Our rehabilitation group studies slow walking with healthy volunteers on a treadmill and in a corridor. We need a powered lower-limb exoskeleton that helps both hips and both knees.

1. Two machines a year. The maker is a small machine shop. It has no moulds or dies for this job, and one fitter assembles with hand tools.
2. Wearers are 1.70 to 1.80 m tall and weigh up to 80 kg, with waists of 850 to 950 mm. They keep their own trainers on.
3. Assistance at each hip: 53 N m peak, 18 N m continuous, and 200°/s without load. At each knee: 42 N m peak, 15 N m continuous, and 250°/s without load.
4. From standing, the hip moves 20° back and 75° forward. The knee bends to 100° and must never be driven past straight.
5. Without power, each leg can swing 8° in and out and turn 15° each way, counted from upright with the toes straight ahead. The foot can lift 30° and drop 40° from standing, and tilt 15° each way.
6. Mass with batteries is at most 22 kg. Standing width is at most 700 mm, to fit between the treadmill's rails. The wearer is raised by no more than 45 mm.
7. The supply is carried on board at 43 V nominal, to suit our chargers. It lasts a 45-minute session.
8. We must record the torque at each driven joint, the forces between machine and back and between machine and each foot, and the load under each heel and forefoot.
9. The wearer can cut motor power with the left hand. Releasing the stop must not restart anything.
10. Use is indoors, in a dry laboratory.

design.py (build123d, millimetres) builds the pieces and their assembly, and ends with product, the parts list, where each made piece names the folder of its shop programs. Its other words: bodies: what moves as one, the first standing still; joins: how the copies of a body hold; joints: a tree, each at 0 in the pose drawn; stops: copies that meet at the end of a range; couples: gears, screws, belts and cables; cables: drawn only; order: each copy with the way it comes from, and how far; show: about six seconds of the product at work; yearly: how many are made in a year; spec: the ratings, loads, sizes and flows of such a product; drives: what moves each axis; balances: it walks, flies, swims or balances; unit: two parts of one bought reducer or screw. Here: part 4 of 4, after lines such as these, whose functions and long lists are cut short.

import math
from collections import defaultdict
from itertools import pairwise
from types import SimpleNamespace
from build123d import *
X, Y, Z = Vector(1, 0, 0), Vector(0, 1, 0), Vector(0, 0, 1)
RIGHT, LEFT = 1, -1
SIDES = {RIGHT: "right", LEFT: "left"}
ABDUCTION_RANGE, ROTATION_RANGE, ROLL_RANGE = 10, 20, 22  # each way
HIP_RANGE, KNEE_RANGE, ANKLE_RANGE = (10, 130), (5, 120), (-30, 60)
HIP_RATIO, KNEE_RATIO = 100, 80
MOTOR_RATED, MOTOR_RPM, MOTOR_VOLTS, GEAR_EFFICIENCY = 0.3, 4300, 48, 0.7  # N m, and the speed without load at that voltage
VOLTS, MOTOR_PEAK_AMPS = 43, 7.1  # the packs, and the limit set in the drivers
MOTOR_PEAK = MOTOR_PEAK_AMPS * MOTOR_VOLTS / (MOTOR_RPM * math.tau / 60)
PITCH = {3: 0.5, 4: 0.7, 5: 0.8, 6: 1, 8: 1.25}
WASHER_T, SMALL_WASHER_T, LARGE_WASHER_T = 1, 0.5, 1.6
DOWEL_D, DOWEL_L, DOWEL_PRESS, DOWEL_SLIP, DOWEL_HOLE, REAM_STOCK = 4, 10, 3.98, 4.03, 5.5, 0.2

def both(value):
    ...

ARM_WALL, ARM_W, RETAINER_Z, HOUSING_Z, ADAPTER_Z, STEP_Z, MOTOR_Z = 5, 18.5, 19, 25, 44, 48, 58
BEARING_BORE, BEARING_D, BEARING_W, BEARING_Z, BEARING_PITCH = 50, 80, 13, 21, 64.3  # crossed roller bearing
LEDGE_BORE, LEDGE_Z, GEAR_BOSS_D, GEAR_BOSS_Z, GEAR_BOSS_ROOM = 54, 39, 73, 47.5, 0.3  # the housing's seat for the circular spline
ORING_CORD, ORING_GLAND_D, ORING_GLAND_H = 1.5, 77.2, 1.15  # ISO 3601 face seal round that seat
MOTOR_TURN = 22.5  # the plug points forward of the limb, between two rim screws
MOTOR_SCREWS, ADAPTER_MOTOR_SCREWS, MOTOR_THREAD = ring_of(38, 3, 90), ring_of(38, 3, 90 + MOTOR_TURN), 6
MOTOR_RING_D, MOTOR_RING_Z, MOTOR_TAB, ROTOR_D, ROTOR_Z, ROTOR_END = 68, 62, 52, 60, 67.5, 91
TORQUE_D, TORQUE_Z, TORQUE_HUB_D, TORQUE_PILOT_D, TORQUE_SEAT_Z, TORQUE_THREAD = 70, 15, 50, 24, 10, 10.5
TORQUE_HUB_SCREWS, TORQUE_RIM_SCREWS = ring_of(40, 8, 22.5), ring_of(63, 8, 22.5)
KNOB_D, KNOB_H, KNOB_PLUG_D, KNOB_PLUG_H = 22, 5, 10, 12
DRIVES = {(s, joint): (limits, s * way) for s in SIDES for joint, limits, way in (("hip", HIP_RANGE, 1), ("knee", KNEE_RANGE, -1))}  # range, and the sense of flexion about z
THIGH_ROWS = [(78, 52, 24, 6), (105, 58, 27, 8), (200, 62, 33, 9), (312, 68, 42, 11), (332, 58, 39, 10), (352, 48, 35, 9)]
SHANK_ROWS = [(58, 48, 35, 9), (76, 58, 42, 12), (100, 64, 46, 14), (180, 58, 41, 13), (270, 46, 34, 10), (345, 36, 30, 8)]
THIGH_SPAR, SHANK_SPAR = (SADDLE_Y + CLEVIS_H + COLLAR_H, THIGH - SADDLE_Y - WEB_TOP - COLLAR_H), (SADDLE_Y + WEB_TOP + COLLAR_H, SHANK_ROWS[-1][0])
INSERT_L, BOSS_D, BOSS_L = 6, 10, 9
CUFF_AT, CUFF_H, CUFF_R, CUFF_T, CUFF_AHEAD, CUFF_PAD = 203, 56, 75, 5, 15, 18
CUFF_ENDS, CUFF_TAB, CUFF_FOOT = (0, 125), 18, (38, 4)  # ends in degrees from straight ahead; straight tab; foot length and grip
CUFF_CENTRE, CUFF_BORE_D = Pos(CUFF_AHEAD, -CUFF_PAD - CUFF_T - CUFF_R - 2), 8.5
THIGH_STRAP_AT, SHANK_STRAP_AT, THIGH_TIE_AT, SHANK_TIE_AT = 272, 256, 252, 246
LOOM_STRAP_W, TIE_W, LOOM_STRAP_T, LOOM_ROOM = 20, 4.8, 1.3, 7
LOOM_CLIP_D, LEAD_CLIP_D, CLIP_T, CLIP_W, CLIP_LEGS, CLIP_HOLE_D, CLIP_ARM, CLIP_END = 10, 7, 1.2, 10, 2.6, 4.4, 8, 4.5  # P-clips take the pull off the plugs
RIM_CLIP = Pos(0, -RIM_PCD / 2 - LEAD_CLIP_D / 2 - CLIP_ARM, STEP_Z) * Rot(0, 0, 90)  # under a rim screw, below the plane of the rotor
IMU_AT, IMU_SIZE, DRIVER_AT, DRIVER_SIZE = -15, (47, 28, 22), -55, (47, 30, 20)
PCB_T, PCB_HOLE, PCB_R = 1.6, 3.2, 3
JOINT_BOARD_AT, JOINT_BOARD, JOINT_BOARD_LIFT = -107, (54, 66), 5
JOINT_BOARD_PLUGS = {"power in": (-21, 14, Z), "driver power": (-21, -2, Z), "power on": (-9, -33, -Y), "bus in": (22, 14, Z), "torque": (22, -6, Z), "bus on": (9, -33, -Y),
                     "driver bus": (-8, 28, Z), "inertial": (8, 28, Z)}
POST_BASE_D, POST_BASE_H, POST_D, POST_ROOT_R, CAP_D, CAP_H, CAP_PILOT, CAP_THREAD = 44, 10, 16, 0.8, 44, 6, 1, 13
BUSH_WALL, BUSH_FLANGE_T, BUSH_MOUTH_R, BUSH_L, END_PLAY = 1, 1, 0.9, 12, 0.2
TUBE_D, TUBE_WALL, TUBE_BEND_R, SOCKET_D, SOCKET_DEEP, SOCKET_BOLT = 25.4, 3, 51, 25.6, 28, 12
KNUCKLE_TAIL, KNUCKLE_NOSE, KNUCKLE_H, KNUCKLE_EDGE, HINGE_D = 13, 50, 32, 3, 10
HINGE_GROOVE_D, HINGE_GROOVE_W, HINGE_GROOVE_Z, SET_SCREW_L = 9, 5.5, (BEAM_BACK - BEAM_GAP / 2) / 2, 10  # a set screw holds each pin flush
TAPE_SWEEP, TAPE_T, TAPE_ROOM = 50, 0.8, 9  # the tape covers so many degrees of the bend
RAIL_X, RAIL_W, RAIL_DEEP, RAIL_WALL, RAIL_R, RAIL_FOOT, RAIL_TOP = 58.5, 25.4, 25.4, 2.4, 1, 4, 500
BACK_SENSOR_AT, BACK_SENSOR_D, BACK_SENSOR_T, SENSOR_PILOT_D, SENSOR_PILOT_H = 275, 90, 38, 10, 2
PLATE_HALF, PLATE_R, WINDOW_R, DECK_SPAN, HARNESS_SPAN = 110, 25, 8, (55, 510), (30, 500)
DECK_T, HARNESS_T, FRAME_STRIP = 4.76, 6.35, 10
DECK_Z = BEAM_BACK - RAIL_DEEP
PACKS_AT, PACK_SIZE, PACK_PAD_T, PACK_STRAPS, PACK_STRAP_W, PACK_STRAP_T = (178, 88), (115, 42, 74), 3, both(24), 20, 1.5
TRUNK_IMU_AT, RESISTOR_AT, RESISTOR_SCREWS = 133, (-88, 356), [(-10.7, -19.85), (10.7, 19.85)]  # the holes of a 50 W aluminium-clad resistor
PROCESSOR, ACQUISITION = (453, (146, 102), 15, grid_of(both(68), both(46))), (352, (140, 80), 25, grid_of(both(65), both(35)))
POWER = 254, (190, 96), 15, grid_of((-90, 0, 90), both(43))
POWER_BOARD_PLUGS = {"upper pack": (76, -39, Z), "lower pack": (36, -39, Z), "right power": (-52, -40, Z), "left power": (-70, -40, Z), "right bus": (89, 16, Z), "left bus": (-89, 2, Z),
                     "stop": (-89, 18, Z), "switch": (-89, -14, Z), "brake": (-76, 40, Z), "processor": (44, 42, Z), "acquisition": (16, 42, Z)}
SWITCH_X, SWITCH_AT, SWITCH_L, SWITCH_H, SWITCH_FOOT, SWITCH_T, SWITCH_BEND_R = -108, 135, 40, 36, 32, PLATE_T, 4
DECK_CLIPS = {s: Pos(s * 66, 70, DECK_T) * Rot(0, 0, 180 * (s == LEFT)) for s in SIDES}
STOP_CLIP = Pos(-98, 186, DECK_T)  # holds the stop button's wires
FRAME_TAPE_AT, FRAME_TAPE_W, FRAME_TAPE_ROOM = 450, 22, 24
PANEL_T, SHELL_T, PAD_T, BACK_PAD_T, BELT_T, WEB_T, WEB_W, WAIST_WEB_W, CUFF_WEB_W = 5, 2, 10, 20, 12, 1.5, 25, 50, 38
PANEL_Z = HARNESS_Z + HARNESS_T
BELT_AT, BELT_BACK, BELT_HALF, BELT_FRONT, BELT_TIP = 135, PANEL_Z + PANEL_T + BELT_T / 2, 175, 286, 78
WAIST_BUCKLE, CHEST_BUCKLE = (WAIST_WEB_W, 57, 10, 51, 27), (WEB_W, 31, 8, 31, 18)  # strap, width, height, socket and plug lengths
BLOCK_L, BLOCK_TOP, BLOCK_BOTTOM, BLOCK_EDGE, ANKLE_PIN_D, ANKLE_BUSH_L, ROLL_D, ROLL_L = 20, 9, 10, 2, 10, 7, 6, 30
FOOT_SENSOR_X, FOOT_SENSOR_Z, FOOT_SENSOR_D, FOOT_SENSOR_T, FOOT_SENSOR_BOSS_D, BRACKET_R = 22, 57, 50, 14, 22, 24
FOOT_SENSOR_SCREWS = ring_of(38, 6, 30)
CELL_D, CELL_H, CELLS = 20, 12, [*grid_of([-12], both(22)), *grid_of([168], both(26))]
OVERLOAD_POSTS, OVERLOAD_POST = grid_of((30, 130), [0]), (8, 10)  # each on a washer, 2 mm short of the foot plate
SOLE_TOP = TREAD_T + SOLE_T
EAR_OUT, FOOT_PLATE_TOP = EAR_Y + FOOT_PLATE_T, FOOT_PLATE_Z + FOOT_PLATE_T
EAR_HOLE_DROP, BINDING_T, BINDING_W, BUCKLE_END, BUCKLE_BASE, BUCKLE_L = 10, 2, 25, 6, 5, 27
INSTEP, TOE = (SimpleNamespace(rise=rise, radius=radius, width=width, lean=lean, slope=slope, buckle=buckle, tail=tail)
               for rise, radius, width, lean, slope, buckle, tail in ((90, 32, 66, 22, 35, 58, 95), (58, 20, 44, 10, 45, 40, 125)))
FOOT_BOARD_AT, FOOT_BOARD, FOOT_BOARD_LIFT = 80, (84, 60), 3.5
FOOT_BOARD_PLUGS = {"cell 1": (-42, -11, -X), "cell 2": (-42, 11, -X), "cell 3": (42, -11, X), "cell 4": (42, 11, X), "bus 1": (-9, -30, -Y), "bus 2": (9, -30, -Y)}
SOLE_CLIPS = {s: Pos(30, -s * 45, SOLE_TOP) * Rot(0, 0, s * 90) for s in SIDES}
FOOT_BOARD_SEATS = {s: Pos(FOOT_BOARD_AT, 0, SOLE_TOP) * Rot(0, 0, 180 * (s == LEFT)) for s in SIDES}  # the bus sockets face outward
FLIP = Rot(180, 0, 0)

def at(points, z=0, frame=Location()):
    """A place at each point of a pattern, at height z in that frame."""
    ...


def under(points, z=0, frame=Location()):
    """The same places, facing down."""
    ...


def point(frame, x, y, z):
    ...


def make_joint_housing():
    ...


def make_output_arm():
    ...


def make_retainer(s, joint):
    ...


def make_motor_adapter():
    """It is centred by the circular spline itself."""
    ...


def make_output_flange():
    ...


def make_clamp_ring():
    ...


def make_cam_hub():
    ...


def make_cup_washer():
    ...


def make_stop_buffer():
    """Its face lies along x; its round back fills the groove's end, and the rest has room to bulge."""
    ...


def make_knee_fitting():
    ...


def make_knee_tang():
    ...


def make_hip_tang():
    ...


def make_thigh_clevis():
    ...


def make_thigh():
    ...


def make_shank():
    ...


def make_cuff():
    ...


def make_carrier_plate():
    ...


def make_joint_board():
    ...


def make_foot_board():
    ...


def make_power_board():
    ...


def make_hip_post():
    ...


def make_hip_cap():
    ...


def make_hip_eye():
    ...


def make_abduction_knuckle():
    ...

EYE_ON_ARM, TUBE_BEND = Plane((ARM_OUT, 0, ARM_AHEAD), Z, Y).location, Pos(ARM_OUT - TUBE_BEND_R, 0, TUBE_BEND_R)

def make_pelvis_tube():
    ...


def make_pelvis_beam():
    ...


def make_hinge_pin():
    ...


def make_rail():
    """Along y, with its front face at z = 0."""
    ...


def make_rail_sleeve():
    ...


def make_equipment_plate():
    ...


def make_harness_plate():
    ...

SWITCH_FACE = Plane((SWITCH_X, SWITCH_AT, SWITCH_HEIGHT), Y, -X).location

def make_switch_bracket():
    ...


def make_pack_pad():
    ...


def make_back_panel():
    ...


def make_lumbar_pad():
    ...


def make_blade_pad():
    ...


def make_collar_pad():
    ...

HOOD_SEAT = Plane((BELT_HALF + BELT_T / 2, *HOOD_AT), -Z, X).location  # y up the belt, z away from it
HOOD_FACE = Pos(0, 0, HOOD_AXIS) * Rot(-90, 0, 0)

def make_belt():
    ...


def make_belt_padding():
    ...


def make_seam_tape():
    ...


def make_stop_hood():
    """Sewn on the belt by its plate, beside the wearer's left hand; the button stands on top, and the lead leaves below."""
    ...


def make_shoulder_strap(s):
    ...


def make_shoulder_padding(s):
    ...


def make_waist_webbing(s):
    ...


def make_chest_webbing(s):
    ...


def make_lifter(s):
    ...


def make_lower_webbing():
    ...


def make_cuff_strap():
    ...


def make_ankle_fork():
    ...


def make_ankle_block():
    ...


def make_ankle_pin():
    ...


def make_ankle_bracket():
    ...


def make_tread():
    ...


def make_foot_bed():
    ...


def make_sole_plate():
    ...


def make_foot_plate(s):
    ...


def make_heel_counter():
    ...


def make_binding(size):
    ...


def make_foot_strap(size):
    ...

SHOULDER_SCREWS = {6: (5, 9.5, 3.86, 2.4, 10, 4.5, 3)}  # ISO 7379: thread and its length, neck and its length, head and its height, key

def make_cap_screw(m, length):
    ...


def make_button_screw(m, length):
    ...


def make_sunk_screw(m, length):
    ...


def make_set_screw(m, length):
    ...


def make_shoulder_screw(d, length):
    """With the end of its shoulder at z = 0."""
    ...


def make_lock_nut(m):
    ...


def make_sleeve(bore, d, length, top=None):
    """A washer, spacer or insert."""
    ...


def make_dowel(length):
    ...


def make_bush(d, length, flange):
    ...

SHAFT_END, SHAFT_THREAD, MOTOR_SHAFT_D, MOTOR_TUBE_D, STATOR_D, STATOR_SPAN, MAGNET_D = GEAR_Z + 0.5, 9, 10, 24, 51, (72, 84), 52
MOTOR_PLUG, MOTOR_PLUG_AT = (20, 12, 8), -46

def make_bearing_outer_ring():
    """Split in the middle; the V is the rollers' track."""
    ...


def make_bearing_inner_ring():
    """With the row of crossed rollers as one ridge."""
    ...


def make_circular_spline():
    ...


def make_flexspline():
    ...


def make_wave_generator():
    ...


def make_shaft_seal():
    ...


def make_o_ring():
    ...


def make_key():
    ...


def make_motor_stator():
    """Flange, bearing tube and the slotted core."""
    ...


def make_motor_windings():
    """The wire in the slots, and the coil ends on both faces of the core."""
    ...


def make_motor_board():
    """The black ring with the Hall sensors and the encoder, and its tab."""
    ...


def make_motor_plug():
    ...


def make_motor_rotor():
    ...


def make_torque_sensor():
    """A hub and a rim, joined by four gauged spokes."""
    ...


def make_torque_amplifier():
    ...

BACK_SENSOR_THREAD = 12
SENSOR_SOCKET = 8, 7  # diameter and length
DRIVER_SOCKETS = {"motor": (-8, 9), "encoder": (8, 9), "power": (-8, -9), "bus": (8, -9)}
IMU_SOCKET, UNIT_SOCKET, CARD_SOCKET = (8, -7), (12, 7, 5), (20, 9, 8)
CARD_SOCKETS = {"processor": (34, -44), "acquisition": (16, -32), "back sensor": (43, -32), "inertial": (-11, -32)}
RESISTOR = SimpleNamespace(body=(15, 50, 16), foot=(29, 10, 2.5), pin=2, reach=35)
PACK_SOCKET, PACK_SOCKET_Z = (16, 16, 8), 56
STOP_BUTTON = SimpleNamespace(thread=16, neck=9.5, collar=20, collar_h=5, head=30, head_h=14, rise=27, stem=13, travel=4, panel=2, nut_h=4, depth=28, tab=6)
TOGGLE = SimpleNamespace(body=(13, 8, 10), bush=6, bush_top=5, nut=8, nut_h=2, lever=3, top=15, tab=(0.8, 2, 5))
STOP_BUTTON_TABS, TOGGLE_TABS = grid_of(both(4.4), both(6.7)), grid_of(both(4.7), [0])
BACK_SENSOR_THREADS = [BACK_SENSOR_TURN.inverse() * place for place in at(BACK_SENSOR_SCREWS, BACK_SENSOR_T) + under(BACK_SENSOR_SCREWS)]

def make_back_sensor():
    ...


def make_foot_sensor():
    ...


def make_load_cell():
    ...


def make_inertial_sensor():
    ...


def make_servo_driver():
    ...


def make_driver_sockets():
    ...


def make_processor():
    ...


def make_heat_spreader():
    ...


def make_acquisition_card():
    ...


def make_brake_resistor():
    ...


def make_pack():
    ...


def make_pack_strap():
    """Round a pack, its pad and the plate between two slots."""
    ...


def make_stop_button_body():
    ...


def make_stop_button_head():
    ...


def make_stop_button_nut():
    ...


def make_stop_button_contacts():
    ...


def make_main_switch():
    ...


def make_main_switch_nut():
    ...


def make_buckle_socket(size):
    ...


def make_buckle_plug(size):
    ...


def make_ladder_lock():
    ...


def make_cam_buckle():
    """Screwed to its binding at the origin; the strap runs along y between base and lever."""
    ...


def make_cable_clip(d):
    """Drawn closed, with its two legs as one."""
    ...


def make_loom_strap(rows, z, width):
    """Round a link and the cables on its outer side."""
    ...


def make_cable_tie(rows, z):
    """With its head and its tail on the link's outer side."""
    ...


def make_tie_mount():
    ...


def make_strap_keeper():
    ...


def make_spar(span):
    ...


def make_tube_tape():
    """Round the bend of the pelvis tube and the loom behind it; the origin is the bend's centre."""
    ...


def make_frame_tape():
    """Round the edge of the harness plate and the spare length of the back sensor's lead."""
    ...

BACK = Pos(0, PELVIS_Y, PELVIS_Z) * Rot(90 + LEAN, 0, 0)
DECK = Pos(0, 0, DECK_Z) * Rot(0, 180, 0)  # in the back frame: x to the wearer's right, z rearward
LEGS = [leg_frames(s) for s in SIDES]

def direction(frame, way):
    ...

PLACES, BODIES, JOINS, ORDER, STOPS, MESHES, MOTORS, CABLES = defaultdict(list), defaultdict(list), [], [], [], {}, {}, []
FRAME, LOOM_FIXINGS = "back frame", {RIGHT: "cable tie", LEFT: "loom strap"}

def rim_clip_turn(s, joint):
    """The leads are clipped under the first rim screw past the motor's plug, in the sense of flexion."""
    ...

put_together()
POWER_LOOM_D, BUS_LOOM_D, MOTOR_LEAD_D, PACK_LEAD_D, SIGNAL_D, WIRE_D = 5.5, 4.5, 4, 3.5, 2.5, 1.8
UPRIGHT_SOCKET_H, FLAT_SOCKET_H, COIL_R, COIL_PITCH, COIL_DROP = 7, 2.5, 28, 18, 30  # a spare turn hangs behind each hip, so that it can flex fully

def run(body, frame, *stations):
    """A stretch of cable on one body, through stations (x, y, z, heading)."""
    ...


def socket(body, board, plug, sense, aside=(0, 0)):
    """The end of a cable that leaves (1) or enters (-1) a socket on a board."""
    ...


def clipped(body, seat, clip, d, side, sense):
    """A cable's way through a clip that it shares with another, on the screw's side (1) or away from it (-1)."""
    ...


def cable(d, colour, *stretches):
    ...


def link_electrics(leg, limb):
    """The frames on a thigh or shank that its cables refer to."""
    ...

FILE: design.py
def link_leads(leg, joint, link, upper, fixed, turned):
    """Motor, encoder, driver and sensors of one joint. The motor's two leads turn under their plug into the clip on the drum's rim,
    below the rotor, and cross the joint as a bight to the clip on the carrier."""
    s, body, plate, motor, way = leg.s, link.body, link.plate, fixed * Rot(0, 0, leg.s * MOTOR_TURN), DRIVES[leg.s, joint][1]
    driver = lambda name: run(body, plate, (DRIVER_SOCKETS[name][0], DRIVER_AT + DRIVER_SOCKETS[name][1], DRIVER_SIZE[2] + UNIT_SOCKET[2], -Z))
    for name, d, colour, k in (("motor", MOTOR_LEAD_D, "black", -1), ("encoder", SIGNAL_D, "light grey", 1)):
        u = DRIVER_SOCKETS[name][0]
        bight = {"hip": [(s * (88 + 2 * k), 22, 26, (s * 0.8, -0.6, 0)), (s * (66 + 2 * k), -14, 16, (-s, -0.5, -0.3))],
                 "knee": [(-s * (6 + 2 * k), 16, 30, (-s * 0.1, -0.2, 1)), (s * 22, 2, 58 + 2 * k, (s, -0.3, 0)), (s * (42 + 2 * k), -8, 26, (-s * 0.2, -0.3, -1))]}[joint]
        cable(d, colour, run(upper, motor, (5 * k, MOTOR_PLUG_AT - MOTOR_PLUG[1] / 2, MOTOR_RING_Z + PCB_T + MOTOR_PLUG[2] / 2, -Y), (-way * 16, -77 + 2 * k, 68 + 2 * k, (-way, 0, -0.1)),
                             (-way * (31 - 2 * k), -64, 60, (0, 1, -0.4)), (-way * 14, -53 + 2 * k, 54, (way, -0.1, -0.1))),
              clipped(upper, fixed * Rot(0, 0, rim_clip_turn(s, joint)) * RIM_CLIP, LEAD_CLIP_D, d, k, -way), run(body, plate, *bight), clipped(body, link.lead_clip, LEAD_CLIP_D, d, k, s),
              run(body, plate, (s * 36 + 2 * k, -62, 26, (0, -0.1, 1)), ((u + s * 36) / 2, -54, 48 - 3 * s * k, (-s, 0.4, 0))), driver(name))
    cable(PACK_LEAD_D, "red", link.plug("driver power", 1), run(body, plate, (-15, -86, 44, (0.3, 1, 0))), driver("power"))
    cable(SIGNAL_D, "white", link.plug("driver bus", 1), run(body, plate, (0, -71.5, 35, (1, 1, 0))), driver("bus"))
    cable(SIGNAL_D, "white", link.plug("inertial", 1), run(body, plate, (17, -52, 50, Y), (IMU_SOCKET[0], IMU_AT + IMU_SOCKET[1], IMU_SIZE[2] + UNIT_SOCKET[2], -Z)))
    cable(SIGNAL_D, "black", run(body, turned * Rot(0, 0, -s * 30), (0, -KNOB_PLUG_D / 2, 3 - KNOB_PLUG_H, -Y), (0, -62, -4, (0, -1, 0.2))),
          run(body, link.frame, (-s * 42, 0, 105, (0, 0.6, 1))), run(body, plate, (-s * 44, -84, 14, (0, -1, 0.8)), (JOINT_BOARD_PLUGS["torque"][0] - s * 14, -112, 38, (s, -0.2, 0))), link.plug("torque", -1))


def leg_cables(leg):
    s, side = leg.s, leg.side
    arm, hip, foot_body = f"{side} pelvis arm", f"{side} hip housing", f"{side} foot"
    thigh, shank = link_electrics(leg, "thigh"), link_electrics(leg, "shank")
    link_leads(leg, "hip", thigh, hip, leg.hip, leg.thigh)
    link_leads(leg, "knee", shank, thigh.body, leg.knee, leg.shank)
    behind_tube = -TUBE_BEND_R - TUBE_D / 2 - TAPE_ROOM / 2 + 0.6
    coil = leg.outward * TUBE_BEND * Rot(0, -TAPE_SWEEP, 0) * Pos(0, s * COIL_R, behind_tube)
    for kind, d, k in (("power", POWER_LOOM_D, -1), ("bus", BUS_LOOM_D, 1)):
        x, y, _ = JOINT_BOARD_PLUGS[f"{kind} in"]
        over = lambda link: [*clipped(link.body, link.clip, LOOM_CLIP_D, d, k * s, -s),
                             *run(link.body, link.plate, (-s * 38 + 3 * k, -58, 26, (-s * 0.2, -0.1, 1)), ((x - s * 38) / 2, JOINT_BOARD_AT + y + 17, 50, (x / 30 + s, -1.2, 0))), *link.plug(f"{kind} in", -1)]
        outlet = POWER_BOARD_PLUGS[f"{side} {kind}"]
        above_the_packs = run(FRAME, BACK * DECK, *[(s * u, 208, 56, X * s) for u in (-24, 44)]) if s * outlet[0] < 0 else []
        cable(d, "black", socket(FRAME, POWER_BOARD, outlet, 1), above_the_packs,
              run(FRAME, BACK * DECK, (s * (66 + 3 * k), 190 + 4 * k, 50, -Y), (s * (66 + 3 * k), 140, 15, -Y)), clipped(FRAME, BACK * DECK * DECK_CLIPS[s], LOOM_CLIP_D, d, k, -s),
              run(FRAME, BACK * DECK, (s * 66, 38 - 4 * k, 46, Z), (s * 66, 4 - 22 * k, 76 - 8 * k, -Y), (s * 72, -38 - 18 * k, 36, (s * 0.2, 0, -1))),
              *(run(arm, leg.outward * TUBE_BEND * Rot(0, -TAPE_SWEEP * part, 0), (0, 3 * k, behind_tube, X)) for part in (0, 0.5, 1)),
              *(run(arm, coil * Pos(0, s * COIL_DROP * part, 0) * Rot(0, 0, s * 360 * part), (0, -s * COIL_R + 3 * k, -COIL_PITCH * part, X)) for part in (0.25, 0.5, 0.75, 1)),
              run(hip, leg.hip, (-s * (74 + 3 * k), 20, 82, (s * 0.25, -1, -0.2)), (-s * (54 + 3 * k), -38, 62 + 3 * k, (s * 0.6, -1, -0.3))), over(thigh))
        cable(d, "black", thigh.plug(f"{kind} on", 1), thigh.tied(kind), run(thigh.body, leg.knee, (-s * 68 + 4 * k, 86, 72, (-s, -1, 0.5)), (-s * 104 + 3 * k, 14, 92 + 3 * k, (s * 0.1, -1, -0.2))), over(shank))

    board, (rear_bus, front_bus) = leg.sole * FOOT_BOARD_SEATS[s] * Pos(0, 0, FOOT_BOARD_LIFT), ("bus 1", "bus 2")[::s]
    plug = lambda name: socket(foot_body, board, FOOT_BOARD_PLUGS[name], -1)
    held = lambda d, side: clipped(foot_body, leg.sole * SOLE_CLIPS[s], LEAD_CLIP_D, d, side, -s)
    cable(BUS_LOOM_D, "black", shank.plug("bus on", 1), shank.tied("bus"), run(shank.body, leg.shank_link, (-s * 42, 24, 330, (-s * 0.6, 0, 1))),
          run(foot_body, leg.foot, (-50, -25, s * 8, (0.2, -1, 0))), run(foot_body, leg.sole, (-26, -s * 76, 34, (0.4, s * 0.4, -1))), held(BUS_LOOM_D, 1), run(foot_body, leg.sole, (56, -s * 48, 14, X)), plug(rear_bus))
    outside = -s * (EAR_OUT + (FOOT_SENSOR_T - 4) / 2)
    cable(SIGNAL_D, "light grey", run(foot_body, leg.sole, (FOOT_SENSOR_X - FOOT_SENSOR_D / 2 - SENSOR_SOCKET[1], outside, FOOT_SENSOR_Z, -X), (-26, outside, 36, -Z), (0, -s * 56, 14, (1, s * 0.4, 0))),
          held(SIGNAL_D, -1), run(foot_body, leg.sole, (70, -s * 50, 14, X)), plug(front_bus))
    for k, (x, y) in enumerate(CELLS[::s]):
        toward = X * math.copysign(1, FOOT_BOARD_AT - x)
        cable(WIRE_D, "white", run(foot_body, leg.sole, (x + toward.X * CELL_D / 2, y, SOLE_TOP + CELL_H / 2, toward)), plug(f"cell {k + 1}"))


POWER_BOARD = BACK * DECK * Pos(0, POWER[0], DECK_T + POWER[2])


def backpack_cables():
    deck, back = (lambda *stations: run(FRAME, BACK * DECK, *stations)), (lambda *stations: run(FRAME, BACK, *stations))
    plug = lambda name, sense, aside=(0, 0): socket(FRAME, POWER_BOARD, POWER_BOARD_PLUGS[name], sense, aside)
    on_card = lambda name, card: deck((CARD_SOCKETS[name][0], card[0] + CARD_SOCKETS[name][1], DECK_T + card[2] + PCB_T + CARD_SOCKET[2], -Z))
    end, high = PACK_SIZE[0] / 2 + PACK_SOCKET[0] / 2, DECK_T + PACK_PAD_T + PACK_SOCKET_Z
    (x, y), pin_z = RESISTOR_AT, DECK_T + RESISTOR.body[2] / 2
    for colour, k in (("red", 1), ("black", -1)):
        cable(PACK_LEAD_D, colour, deck((end, PACKS_AT[0] - 3.6 * k, high, X), (end + 20 + 3.6 * k, PACKS_AT[0] + 18, high, Y)), plug("upper pack", -1, (-3.6 * k, 0)))
        cable(PACK_LEAD_D, colour, deck((end, PACKS_AT[1] - 3.6 * k, high, X), (end + 32 + 3.6 * k, PACKS_AT[1] + 34, high, Y), (end + 32 + 3.6 * k, 190, high + 8, Y), (60, 218 + 3.6 * k, high + 10, -X)),
              plug("lower pack", -1, (-3.6 * k, 0)))
        cable(WIRE_D, colour, run(FRAME, BACK * DECK * Pos(0, 0, DECK_T) * SWITCH_FACE, (k * TOGGLE_TABS[1][0], 0, -SWITCH_T - TOGGLE.body[2] - TOGGLE.tab[2], -Z)),
              deck((-76, 150, 48 + 2 * k, (0, 1, 0.6)), (-84, 224, 56 + 2 * k, Y)), plug("switch", -1, (0, k)))
        round_the_back = deck((x - 9, y + RESISTOR.reach + 10, 22, (-0.5, 0, 1)), (x - 9, y + 20, 34, -Y)) if k > 0 else []
        cable(WIRE_D, colour, deck((x, y + k * RESISTOR.reach, pin_z, Y * k)), round_the_back, deck((x + 3 * k, y - RESISTOR.reach - 10, 36, (0, -0.6, 1) if k < 0 else -Y)), plug("brake", -1, (2 * k, 0)))
    for k, (u, v) in enumerate(STOP_BUTTON_TABS):
        side, up = (WIRE_D * (bit - 0.5) for bit in divmod(k, 2))
        cable(WIRE_D, "black", run(FRAME, BACK * HOOD_SEAT * HOOD_FACE, (u, v, -STOP_BUTTON.depth - STOP_BUTTON.tab, -Z)),
              back((190 + side, 88 + up, 100, -Z), (187 + side, 100 + up, 52, (-0.3, 0.3, -1)), (132, 140 + up, -40 - side, (-0.5, 0.3, -1))),
              run(FRAME, BACK * DECK * STOP_CLIP, *[(side, along, LEAD_CLIP_D / 2 + CLIP_T + up, Y) for along in both(CLIP_W / 2)]),
              deck((-104 + side, 226, 34 + up, (0, 1, 0.8)), (-96 + side, 262, 52 + up, (0.4, 1, 0))), plug("stop", -1, (0, 2 * k - 3)))
    for name, card, apex in (("processor", PROCESSOR, 64), ("acquisition", ACQUISITION, 54)):
        start = POWER[0] + POWER_BOARD_PLUGS[name][1]
        cable(MOTOR_LEAD_D, "black", plug(name, 1), deck((CARD_SOCKETS[name][0], (start + card[0] + CARD_SOCKETS[name][1]) / 2, apex, Y)), on_card(name, card))
    cable(SIGNAL_D, "white", deck((IMU_SOCKET[0], TRUNK_IMU_AT + IMU_SOCKET[1], DECK_T + IMU_SIZE[2] + UNIT_SOCKET[2], Z), (-30, TRUNK_IMU_AT, 60, -X), (-66, 170, 66, Y), (-24, 296, 62, (0.4, 1, 0))),
          on_card("inertial", ACQUISITION))
    edge = FRAME_STRIP / 2 - PLATE_HALF
    cable(SIGNAL_D, "black", back((0, BACK_SENSOR_AT - BACK_SENSOR_D / 2 - SENSOR_SOCKET[1], DECK_Z + (BACK_SENSOR_T - 4) / 2, -Y), (-20, 204, -29, (-1, 0, 0.3)), (-RAIL_X, 206, -25, (-1, 0.3, 0)),
                                  (edge + 4, 300, -32, Y), (edge, FRAME_TAPE_AT, -30, Y)),
          deck((90, 476, 0, Z), (88, 452, 30, -Y), (66, 336, 60, (-0.6, -1, 0))), on_card("back sensor", ACQUISITION))


backpack_cables()
for leg in LEGS:
    leg_cables(leg)


def copies(piece, shape):
    return [place * shape for place in PLACES[piece]]


if __name__ == "__main__":
    assembly = Compound(children=[
        *copies("Pelvis beam", make_pelvis_beam()),  # Pelvis beam
        *copies("Rail", make_rail()),  # Rail
        *copies("Rail sleeve", make_rail_sleeve()),  # Rail sleeve
        *copies("Tie mount", make_tie_mount()),  # Tie mount
        *copies("Equipment plate", make_equipment_plate()),  # Equipment plate
        *copies("Switch bracket", make_switch_bracket()),  # Switch bracket
        *copies("Cable clip 10", make_cable_clip(LOOM_CLIP_D)),  # Cable clip 10
        *copies("Back sensor", make_back_sensor()),  # Back sensor
        *copies("Harness plate", make_harness_plate()),  # Harness plate
        *copies("Frame tape", make_frame_tape()),  # Frame tape
        *copies("Processor", make_processor()),  # Processor
        *copies("Heat spreader", make_heat_spreader()),  # Heat spreader
        *copies("Acquisition card", make_acquisition_card()),  # Acquisition card
        *copies("Power board", make_power_board()),  # Power board
        *copies("Brake resistor", make_brake_resistor()),  # Brake resistor
        *copies("Stop hood", make_stop_hood()),  # Stop hood
        *copies("Stop button body", make_stop_button_body()),  # Stop button body
        *copies("Stop button head", make_stop_button_head()),  # Stop button head
        *copies("Stop button nut", make_stop_button_nut()),  # Stop button nut
        *copies("Stop button contacts", make_stop_button_contacts()),  # Stop button contacts
        *copies("Main switch", make_main_switch()),  # Main switch
        *copies("Main switch nut", make_main_switch_nut()),  # Main switch nut
        *copies("Pack pad", make_pack_pad()),  # Pack pad
        *copies("Upper pack", make_pack()),  # Upper pack
        *copies("Pack strap", make_pack_strap()),  # Pack strap
        *copies("Lower pack", make_pack()),  # Lower pack
        *copies("Abduction knuckle", make_abduction_knuckle()),  # Abduction knuckle
        *copies("Hinge pin", make_hinge_pin()),  # Hinge pin
        *copies("Bush 10x12", make_bush(HINGE_D, BUSH_L, 18)),  # Bush 10x12
        *copies("Pelvis tube", make_pelvis_tube()),  # Pelvis tube
        *copies("Hip eye", make_hip_eye()),  # Hip eye
        *copies("Bush 16x12", make_bush(POST_D, BUSH_L, 24)),  # Bush 16x12
        *copies("Tube tape", make_tube_tape()),  # Tube tape
        *copies("Motor adapter", make_motor_adapter()),  # Motor adapter
        *copies("O-ring", make_o_ring()),  # O-ring
        *copies("Shaft seal", make_shaft_seal()),  # Shaft seal
        *copies("Motor stator", make_motor_stator()),  # Motor stator
        *copies("Motor windings", make_motor_windings()),  # Motor windings
        *copies("Motor board", make_motor_board()),  # Motor board
        *copies("Motor plug", make_motor_plug()),  # Motor plug
        *copies("Motor rotor", make_motor_rotor()),  # Motor rotor
        *copies("Key", make_key()),  # Key
        *copies("Cam hub", make_cam_hub()),  # Cam hub
        *copies("Hip wave generator", make_wave_generator()),  # Hip wave generator
        *copies("Hip circular spline", make_circular_spline()),  # Hip circular spline
        *copies("Output flange", make_output_flange()),  # Output flange
        *copies("Bearing inner ring", make_bearing_inner_ring()),  # Bearing inner ring
        *copies("Bearing outer ring", make_bearing_outer_ring()),  # Bearing outer ring
        *copies("Clamp ring", make_clamp_ring()),  # Clamp ring
        *copies("Torque sensor", make_torque_sensor()),  # Torque sensor
        *copies("Torque amplifier", make_torque_amplifier()),  # Torque amplifier
        *copies("Hip flexspline", make_flexspline()),  # Hip flexspline
        *copies("Cup washer", make_cup_washer()),  # Cup washer
        *copies("Joint housing", make_joint_housing()),  # Joint housing
        *copies("Right hip retainer", make_retainer(RIGHT, "hip")),  # Right hip retainer
        *copies("Right knee retainer", make_retainer(RIGHT, "knee")),  # Right knee retainer
        *copies("Left hip retainer", make_retainer(LEFT, "hip")),  # Left hip retainer
        *copies("Left knee retainer", make_retainer(LEFT, "knee")),  # Left knee retainer
        *copies("Stop buffer", make_stop_buffer()),  # Stop buffer
        *copies("Output arm", make_output_arm()),  # Output arm
        *copies("Hip post", make_hip_post()),  # Hip post
        *copies("Thigh clevis", make_thigh_clevis()),  # Thigh clevis
        *copies("Hip cap", make_hip_cap()),  # Hip cap
        *copies("Thigh", make_thigh()),  # Thigh
        *copies("Thigh tube", make_spar(THIGH_SPAR)),  # Thigh tube
        *copies("Hip tang", make_hip_tang()),  # Hip tang
        *copies("Knee tang", make_knee_tang()),  # Knee tang
        *copies("Cuff", make_cuff()),  # Cuff
        *copies("Cuff strap", make_cuff_strap()),  # Cuff strap
        *copies("Knee wave generator", make_wave_generator()),  # Knee wave generator
        *copies("Knee circular spline", make_circular_spline()),  # Knee circular spline
        *copies("Knee flexspline", make_flexspline()),  # Knee flexspline
        *copies("Knee fitting", make_knee_fitting()),  # Knee fitting
        *copies("Carrier plate", make_carrier_plate()),  # Carrier plate
        *copies("Inertial sensor", make_inertial_sensor()),  # Inertial sensor
        *copies("Servo driver", make_servo_driver()),  # Servo driver
        *copies("Driver sockets", make_driver_sockets()),  # Driver sockets
        *copies("Joint board", make_joint_board()),  # Joint board
        *copies("Thigh cable tie", make_cable_tie(THIGH_ROWS, THIGH_TIE_AT)),  # Thigh cable tie
        *copies("Shank", make_shank()),  # Shank
        *copies("Shank tube", make_spar(SHANK_SPAR)),  # Shank tube
        *copies("Shank cable tie", make_cable_tie(SHANK_ROWS, SHANK_TIE_AT)),  # Shank cable tie
        *copies("Ankle fork", make_ankle_fork()),  # Ankle fork
        *copies("Bush 10x7", make_bush(ANKLE_PIN_D, ANKLE_BUSH_L, 18)),  # Bush 10x7
        *copies("Ankle block", make_ankle_block()),  # Ankle block
        *copies("Ankle pin", make_ankle_pin()),  # Ankle pin
        *copies("Sole plate", make_sole_plate()),  # Sole plate
        *copies("Foot board", make_foot_board()),  # Foot board
        *copies("Cable clip 7", make_cable_clip(LEAD_CLIP_D)),  # Cable clip 7
        *copies("Load cell", make_load_cell()),  # Load cell
        *copies("Overload post", make_sleeve(4, *OVERLOAD_POST)),  # Overload post
        *copies("Right foot plate", make_foot_plate(RIGHT)),  # Right foot plate
        *copies("Foot sensor", make_foot_sensor()),  # Foot sensor
        *copies("Ankle bracket", make_ankle_bracket()),  # Ankle bracket
        *copies("Tread", make_tread()),  # Tread
        *copies("Foot bed", make_foot_bed()),  # Foot bed
        *copies("Heel counter", make_heel_counter()),  # Heel counter
        *copies("Cam buckle", make_cam_buckle()),  # Cam buckle
        *copies("Instep binding", make_binding(INSTEP)),  # Instep binding
        *copies("Instep strap", make_foot_strap(INSTEP)),  # Instep strap
        *copies("Toe binding", make_binding(TOE)),  # Toe binding
        *copies("Toe strap", make_foot_strap(TOE)),  # Toe strap
        *copies("Thigh loom strap", make_loom_strap(THIGH_ROWS, THIGH_STRAP_AT, LOOM_STRAP_W)),  # Thigh loom strap
        *copies("Shank loom strap", make_loom_strap(SHANK_ROWS, SHANK_STRAP_AT, LOOM_STRAP_W)),  # Shank loom strap
        *copies("Left foot plate", make_foot_plate(LEFT)),  # Left foot plate
        *copies("Back panel", make_back_panel()),  # Back panel
        *copies("Belt", make_belt()),  # Belt
        *copies("Right shoulder strap", make_shoulder_strap(RIGHT)),  # Right shoulder strap
        *copies("Right lifter", make_lifter(RIGHT)),  # Right lifter
        *copies("Ladder lock", make_ladder_lock()),  # Ladder lock
        *copies("Lower webbing", make_lower_webbing()),  # Lower webbing
        *copies("Left shoulder strap", make_shoulder_strap(LEFT)),  # Left shoulder strap
        *copies("Left lifter", make_lifter(LEFT)),  # Left lifter
        *copies("Waist buckle socket", make_buckle_socket(WAIST_BUCKLE)),  # Waist buckle socket
        *copies("Waist buckle plug", make_buckle_plug(WAIST_BUCKLE)),  # Waist buckle plug
        *copies("Right waist webbing", make_waist_webbing(RIGHT)),  # Right waist webbing
        *copies("Left waist webbing", make_waist_webbing(LEFT)),  # Left waist webbing
        *copies("Chest buckle socket", make_buckle_socket(CHEST_BUCKLE)),  # Chest buckle socket
        *copies("Chest buckle plug", make_buckle_plug(CHEST_BUCKLE)),  # Chest buckle plug
        *copies("Right chest webbing", make_chest_webbing(RIGHT)),  # Right chest webbing
        *copies("Left chest webbing", make_chest_webbing(LEFT)),  # Left chest webbing
        *copies("Seam tape", make_seam_tape()),  # Seam tape
        *copies("Strap keeper", make_strap_keeper()),  # Strap keeper
        *copies("Right shoulder padding", make_shoulder_padding(RIGHT)),  # Right shoulder padding
        *copies("Left shoulder padding", make_shoulder_padding(LEFT)),  # Left shoulder padding
        *copies("Belt padding", make_belt_padding()),  # Belt padding
        *copies("Lumbar pad", make_lumbar_pad()),  # Lumbar pad
        *copies("Blade pad", make_blade_pad()),  # Blade pad
        *copies("Collar pad", make_collar_pad()),  # Collar pad
        *copies("Panel sleeve", make_sleeve(4.3, 8, PANEL_T)),  # Panel sleeve
        *copies("Button screw M3x6", make_button_screw(3, 6)),  # Button screw M3x6
        *copies("Button screw M3x8", make_button_screw(3, 8)),  # Button screw M3x8
        *copies("Button screw M3x10", make_button_screw(3, 10)),  # Button screw M3x10
        *copies("Button screw M3x20", make_button_screw(3, 20)),  # Button screw M3x20
        *copies("Button screw M3x30", make_button_screw(3, 30)),  # Button screw M3x30
        *copies("Button screw M4x8", make_button_screw(4, 8)),  # Button screw M4x8
        *copies("Button screw M4x10", make_button_screw(4, 10)),  # Button screw M4x10
        *copies("Button screw M4x12", make_button_screw(4, 12)),  # Button screw M4x12
        *copies("Button screw M5x16", make_button_screw(5, 16)),  # Button screw M5x16
        *copies("Button screw M5x40", make_button_screw(5, 40)),  # Button screw M5x40
        *copies("Cap screw M3x8", make_cap_screw(3, 8)),  # Cap screw M3x8
        *copies("Cap screw M3x10", make_cap_screw(3, 10)),  # Cap screw M3x10
        *copies("Cap screw M3x12", make_cap_screw(3, 12)),  # Cap screw M3x12
        *copies("Cap screw M4x12", make_cap_screw(4, 12)),  # Cap screw M4x12
        *copies("Cap screw M4x20", make_cap_screw(4, 20)),  # Cap screw M4x20
        *copies("Cap screw M5x12", make_cap_screw(5, 12)),  # Cap screw M5x12
        *copies("Cap screw M6x40", make_cap_screw(6, 40)),  # Cap screw M6x40
        *copies("Dowel 4x10", make_dowel(DOWEL_L)),  # Dowel 4x10
        *copies("Insert M3", make_sleeve(3, 4, INSERT_L, 0)),  # Insert M3
        *copies("Insert M4", make_sleeve(4, 5, INSERT_L, 0)),  # Insert M4
        *copies("Large washer M4", make_sleeve(4.3, 12, WASHER_T)),  # Large washer M4
        *copies("Lock nut M5", make_lock_nut(5)),  # Lock nut M5
        *copies("Shoulder screw 6x30", make_shoulder_screw(6, 30)),  # Shoulder screw 6x30
        *copies("Set screw M5x10", make_set_screw(5, SET_SCREW_L)),  # Set screw M5x10
        *copies("Spacer 3.5", make_sleeve(PCB_HOLE, 6, 3.5)),  # Spacer 3.5
        *copies("Spacer 5", make_sleeve(PCB_HOLE, 6, 5)),  # Spacer 5
        *copies("Spacer 15", make_sleeve(PCB_HOLE, 6, 15)),  # Spacer 15
        *copies("Spacer 25", make_sleeve(PCB_HOLE, 6, 25)),  # Spacer 25
        *copies("Sunk screw M3x6", make_sunk_screw(3, 6)),  # Sunk screw M3x6
        *copies("Sunk screw M4x12", make_sunk_screw(4, 12)),  # Sunk screw M4x12
        *copies("Sunk screw M5x25", make_sunk_screw(5, 25)),  # Sunk screw M5x25
        *copies("Sunk screw M6x16", make_sunk_screw(6, 16)),  # Sunk screw M6x16
        *copies("Washer M3", make_sleeve(3.2, 7, SMALL_WASHER_T)),  # Washer M3
        *copies("Washer M6", make_sleeve(6.4, 12, LARGE_WASHER_T)),  # Washer M6
    ])

BARE, ALLOY, SHEET = "aluminium", "aluminium 7075-T6", "aluminium 5052-H32"
MADE = {
    **dict.fromkeys(["Joint housing", "Output arm", *(f"{SIDES[s].capitalize()} {joint} retainer" for s, joint in DRIVES), "Motor adapter", "Output flange", "Clamp ring", "Knee fitting", "Knee tang",
                     "Hip tang", "Thigh clevis", "Hip cap", "Hip eye", "Abduction knuckle", "Pelvis beam", "Rail sleeve", "Ankle fork", "Ankle bracket", "Equipment plate", "Harness plate",
                     "Sole plate"], (ALLOY, BARE)),
    **dict.fromkeys(["Right foot plate", "Left foot plate", "Switch bracket"], (SHEET, BARE)),
    **dict.fromkeys(["Rail", "Pelvis tube", "Carrier plate"], ("aluminium 6061-T6", "black paint")),
    **dict.fromkeys(["Thigh", "Shank", "Stop hood"], ("PA12", "#262628 plastic")),
    **dict.fromkeys(["Power board", "Joint board", "Foot board"], ("FR4", "green plastic")),
    **dict.fromkeys(["Tread", "Pack pad"], ("rubber", "black rubber")),
    **dict.fromkeys(["Back panel", "Belt", "Seam tape", "Lower webbing", "Cuff strap", "Heel counter", "Instep binding", "Instep strap", "Toe binding", "Toe strap",
                     *(f"{side} {piece}" for side in ("Right", "Left") for piece in ("shoulder strap", "lifter", "waist webbing", "chest webbing"))], ("fabric", "black fabric")),
    **dict.fromkeys(["Lumbar pad", "Blade pad", "Collar pad", "Belt padding", "Right shoulder padding", "Left shoulder padding"], ("foam", "black foam")),
    **dict.fromkeys(["Ankle pin", "Hinge pin"], ("stainless steel 303", "stainless steel")),  # from cold-drawn bar
    "Cam hub": ("alloy steel 42CrMo4", "ground steel"),
    "Hip post": ("alloy steel 42CrMo4", "nickel"),
    "Stop buffer": ("rubber NBR", "black rubber"),
    "Cup washer": ("stainless steel 304", "stainless steel"),
    "Ankle block": ("phosphor bronze", "bronze"),
    "Cuff": ("PA12", "white plastic"),
    "Foot bed": ("foam", "#b8474b foam"),
}


def threads(places, m, depth, male=False):
    return [{"male": male, "d": m, "pitch": PITCH.get(m, 1), "from": place.position, "to": point(place, 0, 0, -depth)} for place in places]


def sold(name, *pieces):
    """The pieces of one bought unit, each as (piece, material, finish, grams) and perhaps its threads."""
    return {piece: {"bought": name, "material": material, "finish": finish, "grams": grams, **({"threads": more[0]} if more else {})} for piece, material, finish, grams, *more in pieces}


def shoulder_screw(d, length, grams):
    m, thread, _, neck, *_ = SHOULDER_SCREWS[d]
    return sold(f"shoulder screw {d} x {length}, M{m}, ISO 7379, 12.9", (f"Shoulder screw {d}x{length}", "alloy steel 12.9", "blackened steel", grams, threads([Pos(0, 0, -neck)], m, thread - neck, True)))


def strain_wave_set(joint, ratio, rated):
    return sold(f"strain wave reducer, short cup component set 20, {ratio} to 1, {rated} N m", (f"{joint} circular spline", "cast iron", "grey steel", 72),
                (f"{joint} flexspline", "alloy steel", "bright steel", 18), (f"{joint} wave generator", "bearing steel", "bright steel", 45))


STANDARDS = {"Cap screw": "ISO4762", "Button screw": "ISO7380", "Sunk screw": "ISO10642", "Set screw": "ISO4026", "Lock nut": "ISO7040", "Washer": "ISO7089"}
PACK = "lithium-ion pack 6S2P 18650, 21.6 V 5.2 Ah, with 30 A protection board rated for two in series, thermistor and XT60 socket"
BOUGHT = {
    **{piece: {"bought": f"{STANDARDS[kind]} {size}"} for piece in PLACES for kind, _, size in [piece.rpartition(" ")] if kind in STANDARDS},
    **{f"Insert M{m}": {"bought": f"INSERT M{m}x{INSERT_L}"} for m in (3, 4)},
    "O-ring": {"bought": f"ORING {GEAR_BOSS_D}x{ORING_CORD}"},
    **sold("miniature toggle switch, on-off, 60 V 2 A, 6 mm bush", ("Main switch", "steel", "chrome", 4, threads([Pos(0, 0, TOGGLE.bush_top)], TOGGLE.bush, TOGGLE.bush_top + SWITCH_T, True)),
           ("Main switch nut", "steel", "chrome", 0.4, threads([Pos(0, 0, TOGGLE.nut_h)], TOGGLE.bush, TOGGLE.nut_h))),
    **{f"Spacer {length}": {"bought": f"round spacer M3 x {length}, bore 3.2, outside 6, nylon", "material": "pa6", "finish": "natural white nylon", "grams": round(0.023 * length, 2)}
       for length in (FOOT_BOARD_LIFT, JOINT_BOARD_LIFT, POWER[2], ACQUISITION[2])},
    **sold("aluminium round spacer M4 x 5, plain, outside 8", ("Panel sleeve", BARE, BARE, 0.48)),
    **sold("nylon P-clip 10 mm, 10 wide, M4, black", ("Cable clip 10", "pa6", "black plastic", 0.85)),
    **sold("nylon P-clip 7 mm, 10 wide, M4, black", ("Cable clip 7", "pa6", "black plastic", 0.7)),
    **sold("large or penny washer ISO7093 M4, 12 x 1, zinc steel", ("Large washer M4", "steel", "zinc steel", 0.8)),
    **sold("parallel key DIN6885 A 2 x 2 x 8, steel C45", ("Key", "steel C45", "bright steel", 0.24)),
    **sold(f"hardened dowel pin 4 m6 x {DOWEL_L}, steel, ISO 8734", ("Dowel 4x10", "hardened steel, 60 HRC", "ground steel", 0.99)),
    **shoulder_screw(ROLL_D, ROLL_L, 10.4),
    **sold("aluminium round spacer M4 x 10, threaded, outside 8", ("Overload post", BARE, BARE, 1.1, threads([FLIP], 4, OVERLOAD_POST[1]))),

    **{piece: entry for limb, (start, end) in (("Thigh", THIGH_SPAR), ("Shank", SHANK_SPAR)) for piece, entry in
       sold(f"roll-wrapped carbon fibre tube 30 x 20 x 2, cut to {end - start}", (f"{limb} tube", "carbon fibre", "black plastic", round(0.275 * (end - start)))).items()},
    **sold("flanged composite bush 10 x 12 x 7, flange 18", ("Bush 10x7", "steel", "grey steel", 2.87)),
    **sold("flanged composite bush 10 x 12 x 12, flange 18", ("Bush 10x12", "steel", "grey steel", 4.17)),
    **sold("flanged composite bush 16 x 18 x 12, flange 24", ("Bush 16x12", "steel", "grey steel", 6.29)),
    **sold("crossed roller bearing 50 x 80 x 13, split outer ring, 20.9 kN, sealed both sides", ("Bearing outer ring", "bearing steel", "ground steel", 156.8), ("Bearing inner ring", "bearing steel", "ground steel", 113.2)),
    **strain_wave_set("Hip", HIP_RATIO, 28), **strain_wave_set("Knee", KNEE_RATIO, 24),
    **sold("rotary shaft seal 15 x 24 x 4, FKM", ("Shaft seal", "rubber FKM", "brown rubber", 2)),
    **sold("flat brushless motor 60 mm, 48 V 100 W, 0.3 N m, 4300 rpm, with Hall sensors and 1024-count encoder",
           ("Motor stator", "steel", BARE, 185, threads(under(MOTOR_SCREWS, MOTOR_Z), 4, MOTOR_THREAD)), ("Motor windings", "copper", "copper", 55), ("Motor board", "FR4", "black plastic", 16),
           ("Motor plug", "pa6", "white plastic", 4), ("Motor rotor", "steel", "stainless steel", 210, threads([Pos(0, 0, SHAFT_END) * FLIP], 3, SHAFT_THREAD))),
    **sold("spoked torque sensor 70 x 10, 100 N m, 5 V, with bridge amplifier", ("Torque sensor", ALLOY, "dark grey paint", 80, threads(under(TORQUE_RIM_SCREWS, ARM_WALL), 4, TORQUE_Z - ARM_WALL)),
           ("Torque amplifier", BARE, "black plastic", 12)),
    **sold("six-axis force sensor 90 x 38, 2500 N, 300 N m, 350 ohm bridges", ("Back sensor", ALLOY, "#2b2a96 paint", 430, threads(BACK_SENSOR_THREADS, 5, BACK_SENSOR_THREAD))),
    **sold("six-axis force sensor 50 x 14, steel body, 1600 N, 80 N m, 12 V, CAN",
           ("Foot sensor", "stainless steel", "#2b2a96 paint", 130, threads(at(FOOT_SENSOR_SCREWS, FOOT_SENSOR_T), 4, FOOT_SENSOR_T))),
    **sold("in-line load cell 20 x 12, M4, 1000 N, 350 ohm bridge", ("Load cell", "stainless steel", "stainless steel", 18, threads([Pos(0, 0, CELL_H)], 4, CELL_H))),
    **sold("inertial sensor, nine axes, 5 V, serial", ("Inertial sensor", "ABS", "#2b3a9a plastic", 24)),
    **sold("miniature servo driver 12-95 V, 10 A, 20 A peak, CAN", ("Servo driver", BARE, "#20301f plastic", 40), ("Driver sockets", "pa6", "white plastic", 5)),
    **sold("embedded processor board 146 x 102, 12 V 10 W, two CAN ports, with heat spreader", ("Processor", "FR4", "green plastic", 120), ("Heat spreader", BARE, BARE, 85)),
    **sold("data acquisition card 140 x 80, 12 V 2 W, CAN, with bridge, analogue and serial inputs and digital outputs", ("Acquisition card", "FR4", "green plastic", 85)),
    **sold("aluminium-clad wirewound resistor 15 ohm 50 W", ("Brake resistor", BARE, "gold", 35)),
    **sold(f"{PACK}, red sleeve", ("Upper pack", "PVC", "#c8322c plastic", 620)), **sold(f"{PACK}, blue sleeve", ("Lower pack", "PVC", "#3a3aa0 plastic", 620)),
    **sold("emergency stop button 16 mm, 30 mm head, twist release, 2 NC",
           ("Stop button body", "pa6", "black plastic", 5, threads([Pos(0, 0, -0.5)], STOP_BUTTON.thread, STOP_BUTTON.neck - 0.5, True)), ("Stop button head", "pa6", "red plastic", 6),
           ("Stop button nut", "pa6", "grey plastic", 1.5, threads([Pos(0, 0, -STOP_BUTTON.panel)], STOP_BUTTON.thread, STOP_BUTTON.nut_h)), ("Stop button contacts", "pa6", "grey plastic", 5)),
    **sold("hip belt buckle for 50 mm webbing, side release, acetal", ("Waist buckle socket", "pom", "black plastic", 12.2), ("Waist buckle plug", "pom", "black plastic", 10.8)),
    **sold("sternum buckle for 25 mm webbing, side release, acetal", ("Chest buckle socket", "pom", "black plastic", 3.2), ("Chest buckle plug", "pom", "black plastic", 2.8)),
    **sold("ladder lock 25 mm with sewing tab, acetal, black", ("Ladder lock", "pom", "black plastic", 5)),
    **sold("sew-on strap keeper for 25 mm webbing, acetal, black", ("Strap keeper", "pom", "black plastic", 1.5)),
    **sold("self-adhesive cable tie mount 19 x 19, white", ("Tie mount", "pa6", "white plastic", 1)),
    **sold("cam buckle 25 mm, screw-on with M4 thread, aluminium, gold", ("Cam buckle", BARE, "gold", 14, threads([FLIP], 4, BUCKLE_BASE))),
    **sold("hook-and-loop strap 20 x 300, orange", ("Pack strap", "fabric", "#e8963c fabric", 4)),
    **sold("hook-and-loop strap 20 x 250, red", ("Thigh loom strap", "fabric", "#c0282e fabric", 3)),
    **sold("hook-and-loop strap 20 x 200, red", ("Shank loom strap", "fabric", "#c0282e fabric", 3)),
    **sold("nylon cable tie, white, 4.8 x 250", ("Thigh cable tie", "pa6", "white plastic", 1.2)),
    **sold("nylon cable tie, white, 4.8 x 200", ("Shank cable tie", "pa6", "white plastic", 1)),
    **sold("PVC tape 19 mm, yellow, 0.6 m", ("Tube tape", "PVC", "#e8c81e plastic", 4)),
    **sold("PVC tape 19 mm, yellow, 0.4 m", ("Frame tape", "PVC", "#e8c81e plastic", 2)),
}


def hinge(leg, name, on, moves, frame, way, limits=None, angle=None, **more):
    joint = {"name": f"{leg.side} {name}", "type": "hinge", "on": on if on == FRAME else f"{leg.side} {on}", "moves": f"{leg.side} {moves}", "at": frame.position, "axis": direction(frame, way)}
    return {**joint, **({"range": [limit - leg.angles[angle] for limit in limits]} if limits else {}), **more}


def leg_joints(leg):
    """The free joints follow the wearer's leg; they go through their ranges with the foot off the floor."""
    s, free = leg.s, {"holds_by": "load", "lifted": True}
    past_the_other_foot = {f"{leg.side} hip": 50, f"{leg.side} knee": 55}  # turned fully in from the stance, one shoe would meet the other
    return [
        hinge(leg, "hip abduction", FRAME, "pelvis arm", leg.arm, -Z * s, both(ABDUCTION_RANGE), "abduction", **free),
        hinge(leg, "hip rotation", "pelvis arm", "hip housing", leg.swivel, -Y * s, both(ROTATION_RANGE), "rotation", **free, after=past_the_other_foot),
        hinge(leg, "hip", "hip housing", "thigh", leg.hip * Pos(0, 0, BEARING_Z + BEARING_W / 2), Z * s, HIP_RANGE, "hip"),
        hinge(leg, "hip rotor", "hip housing", "hip rotor", leg.hip * Pos(0, 0, ROTOR_Z), Z * s),
        hinge(leg, "knee", "thigh", "shank", leg.knee * Pos(0, 0, BEARING_Z + BEARING_W / 2), -Z * s, KNEE_RANGE, "knee"),
        hinge(leg, "knee rotor", "thigh", "knee rotor", leg.knee * Pos(0, 0, ROTOR_Z), -Z * s),
        hinge(leg, "ankle", "shank", "ankle block", leg.ankle, Z, ANKLE_RANGE, "ankle", **free),
        hinge(leg, "ankle roll", "ankle block", "foot", leg.block, X, both(ROLL_RANGE), "roll", **free),
    ]


RATIOS = {f"{side} {joint}": ratio for side in SIDES.values() for joint, ratio in (("hip", HIP_RATIO), ("knee", KNEE_RATIO))}
# One stride from the stance: heel off, the knee swung through, the leg reaching forward, and down again.
STRIDE = [({"hip abduction": 3, "hip rotation": -4, "hip": 4, "knee": 34, "ankle": -12, "ankle roll": 0}, 0.6),
          ({"hip abduction": 8, "hip rotation": -12, "hip": 52, "knee": 62, "ankle": -6, "ankle roll": 8}, 0.8),
          ({"hip abduction": 5, "hip rotation": -8, "hip": 26, "knee": -14, "ankle": -18, "ankle roll": -4}, 0.8),
          ({"hip abduction": 0, "hip rotation": 0, "hip": 0, "knee": 0, "ankle": 0, "ankle roll": 0}, 0.8)]

PEAKS = {joint: round(MOTOR_PEAK * ratio * GEAR_EFFICIENCY) for joint, ratio in RATIOS.items()}
CUFF_FORCE, CUFF_POINT = round(1000 * PEAKS["right hip"] / CUFF_AT), point(LEGS[0].thigh_link * Pos(0, 0, CUFF_AT) * CUFF_CENTRE * Rot(0, 0, CUFF_ENDS[1] / 4), CUFF_R, 0, 0)
BELT_FORCE = 1190  # the belt's share, against the shoulders, of the cuff forces of both hips at their peak
# The drives at their peak, a wearer of 80 kg on one foot, the hip's peak through a cuff and through the belt, and a slap on the stop button.
LOADS = [*({"joint": joint, "newton_metres": peak} for joint, peak in PEAKS.items()),
         {"on": "Right foot plate-1", "newtons": 800, "way": -Z, "at": point(LEGS[0].sole, FOOT_BOARD_AT, 0, FOOT_PLATE_TOP)},
         {"on": "Cuff-1", "newtons": CUFF_FORCE, "way": direction(LEGS[0].thigh_link, X), "at": CUFF_POINT},
         {"on": "Harness plate-1", "newtons": BELT_FORCE, "way": direction(BACK, -Z), "at": point(BACK, 0, BELT_AT, PANEL_Z)},
         {"on": "Stop hood-1", "newtons": 200, "way": direction(BACK * HOOD_SEAT * HOOD_FACE, -Z), "at": (BACK * HOOD_SEAT * HOOD_FACE).position}]

product = {
    "name": "Powered lower-limb exoskeleton",
    "yearly": 2,
    "pieces": {**{piece: {"folder": piece.lower().replace(" ", "_"), "material": material, "finish": finish} for piece, (material, finish) in MADE.items()}, **BOUGHT},
    "bodies": dict(BODIES),
    # Every screw without a lock nut goes in with thread locker, which also seals the motors' screws against the grease.
    "joins": JOINS,
    "joints": [joint for leg in LEGS for joint in leg_joints(leg)],
    "stops": STOPS,
    "couples": [{"follows": f"{joint} rotor", "drive": joint, "ratio": -ratio, "between": MESHES[joint], "unit": True} for joint, ratio in RATIOS.items()],
    "drives": [{"joint": joint, "by": MOTORS[joint], "rated": round(MOTOR_RATED * ratio * GEAR_EFFICIENCY), "peak": PEAKS[joint],
                "speed": round(6 * MOTOR_RPM * VOLTS / MOTOR_VOLTS / ratio)} for joint, ratio in RATIOS.items()],
    "balances": True,  # it walks, and its wearer keeps the balance
    # Rails. 43 V (50 V full): two packs in series, each with a 30 A fuse and a bypass diode on the power board. Two relays in series, then a 15 A fuse each, feed "right power" and "left power".
    # Each relay's coil runs through a contact of its own in the stop button, and through the processor's watchdog transistor. The first drops out for good until a new start pulse;
    # the second closes after a 47 ohm precharge, and only while the first is held. The acquisition card drives them and reads back the packs' middle, the link between the relays and the legs' rail.
    # A chopper that lives on the legs' rail burns braking energy in the 15 ohm resistor above 52.7 V, with the relays open too.
    # 12 V, 3 A, from the main switch's converter: processor, acquisition card, and with a CAN pair each the leg buses: joint boards, drivers' logic, foot boards, foot sensors.
    # 5 V and 3.3 V, 0.3 A: on each joint and foot board, for its controller, inertial sensor, torque sensor or four load cells. Each of these kinds of lead has a plug of its own.
    # Each motor (7 A peak) and its encoder have a lead each to the servo driver on the link below; each torque and inertial sensor has one to that link's joint board.
    # The back sensor and the trunk's inertial sensor go to the acquisition card. At power-up the five inertial sensors give the hips' and knees' angles, and the encoders count on from there.
    # There is no holding brake and no fan.
    "cables": CABLES,
    "order": ORDER,
    "show": [{"move": {f"{side} {joint}": angle for joint, angle in pose.items()}, "seconds": seconds} for side in SIDES.values() for pose, seconds in STRIDE],
    "spec": {"grams": 17000, "volts": VOLTS, "loads": LOADS},
}
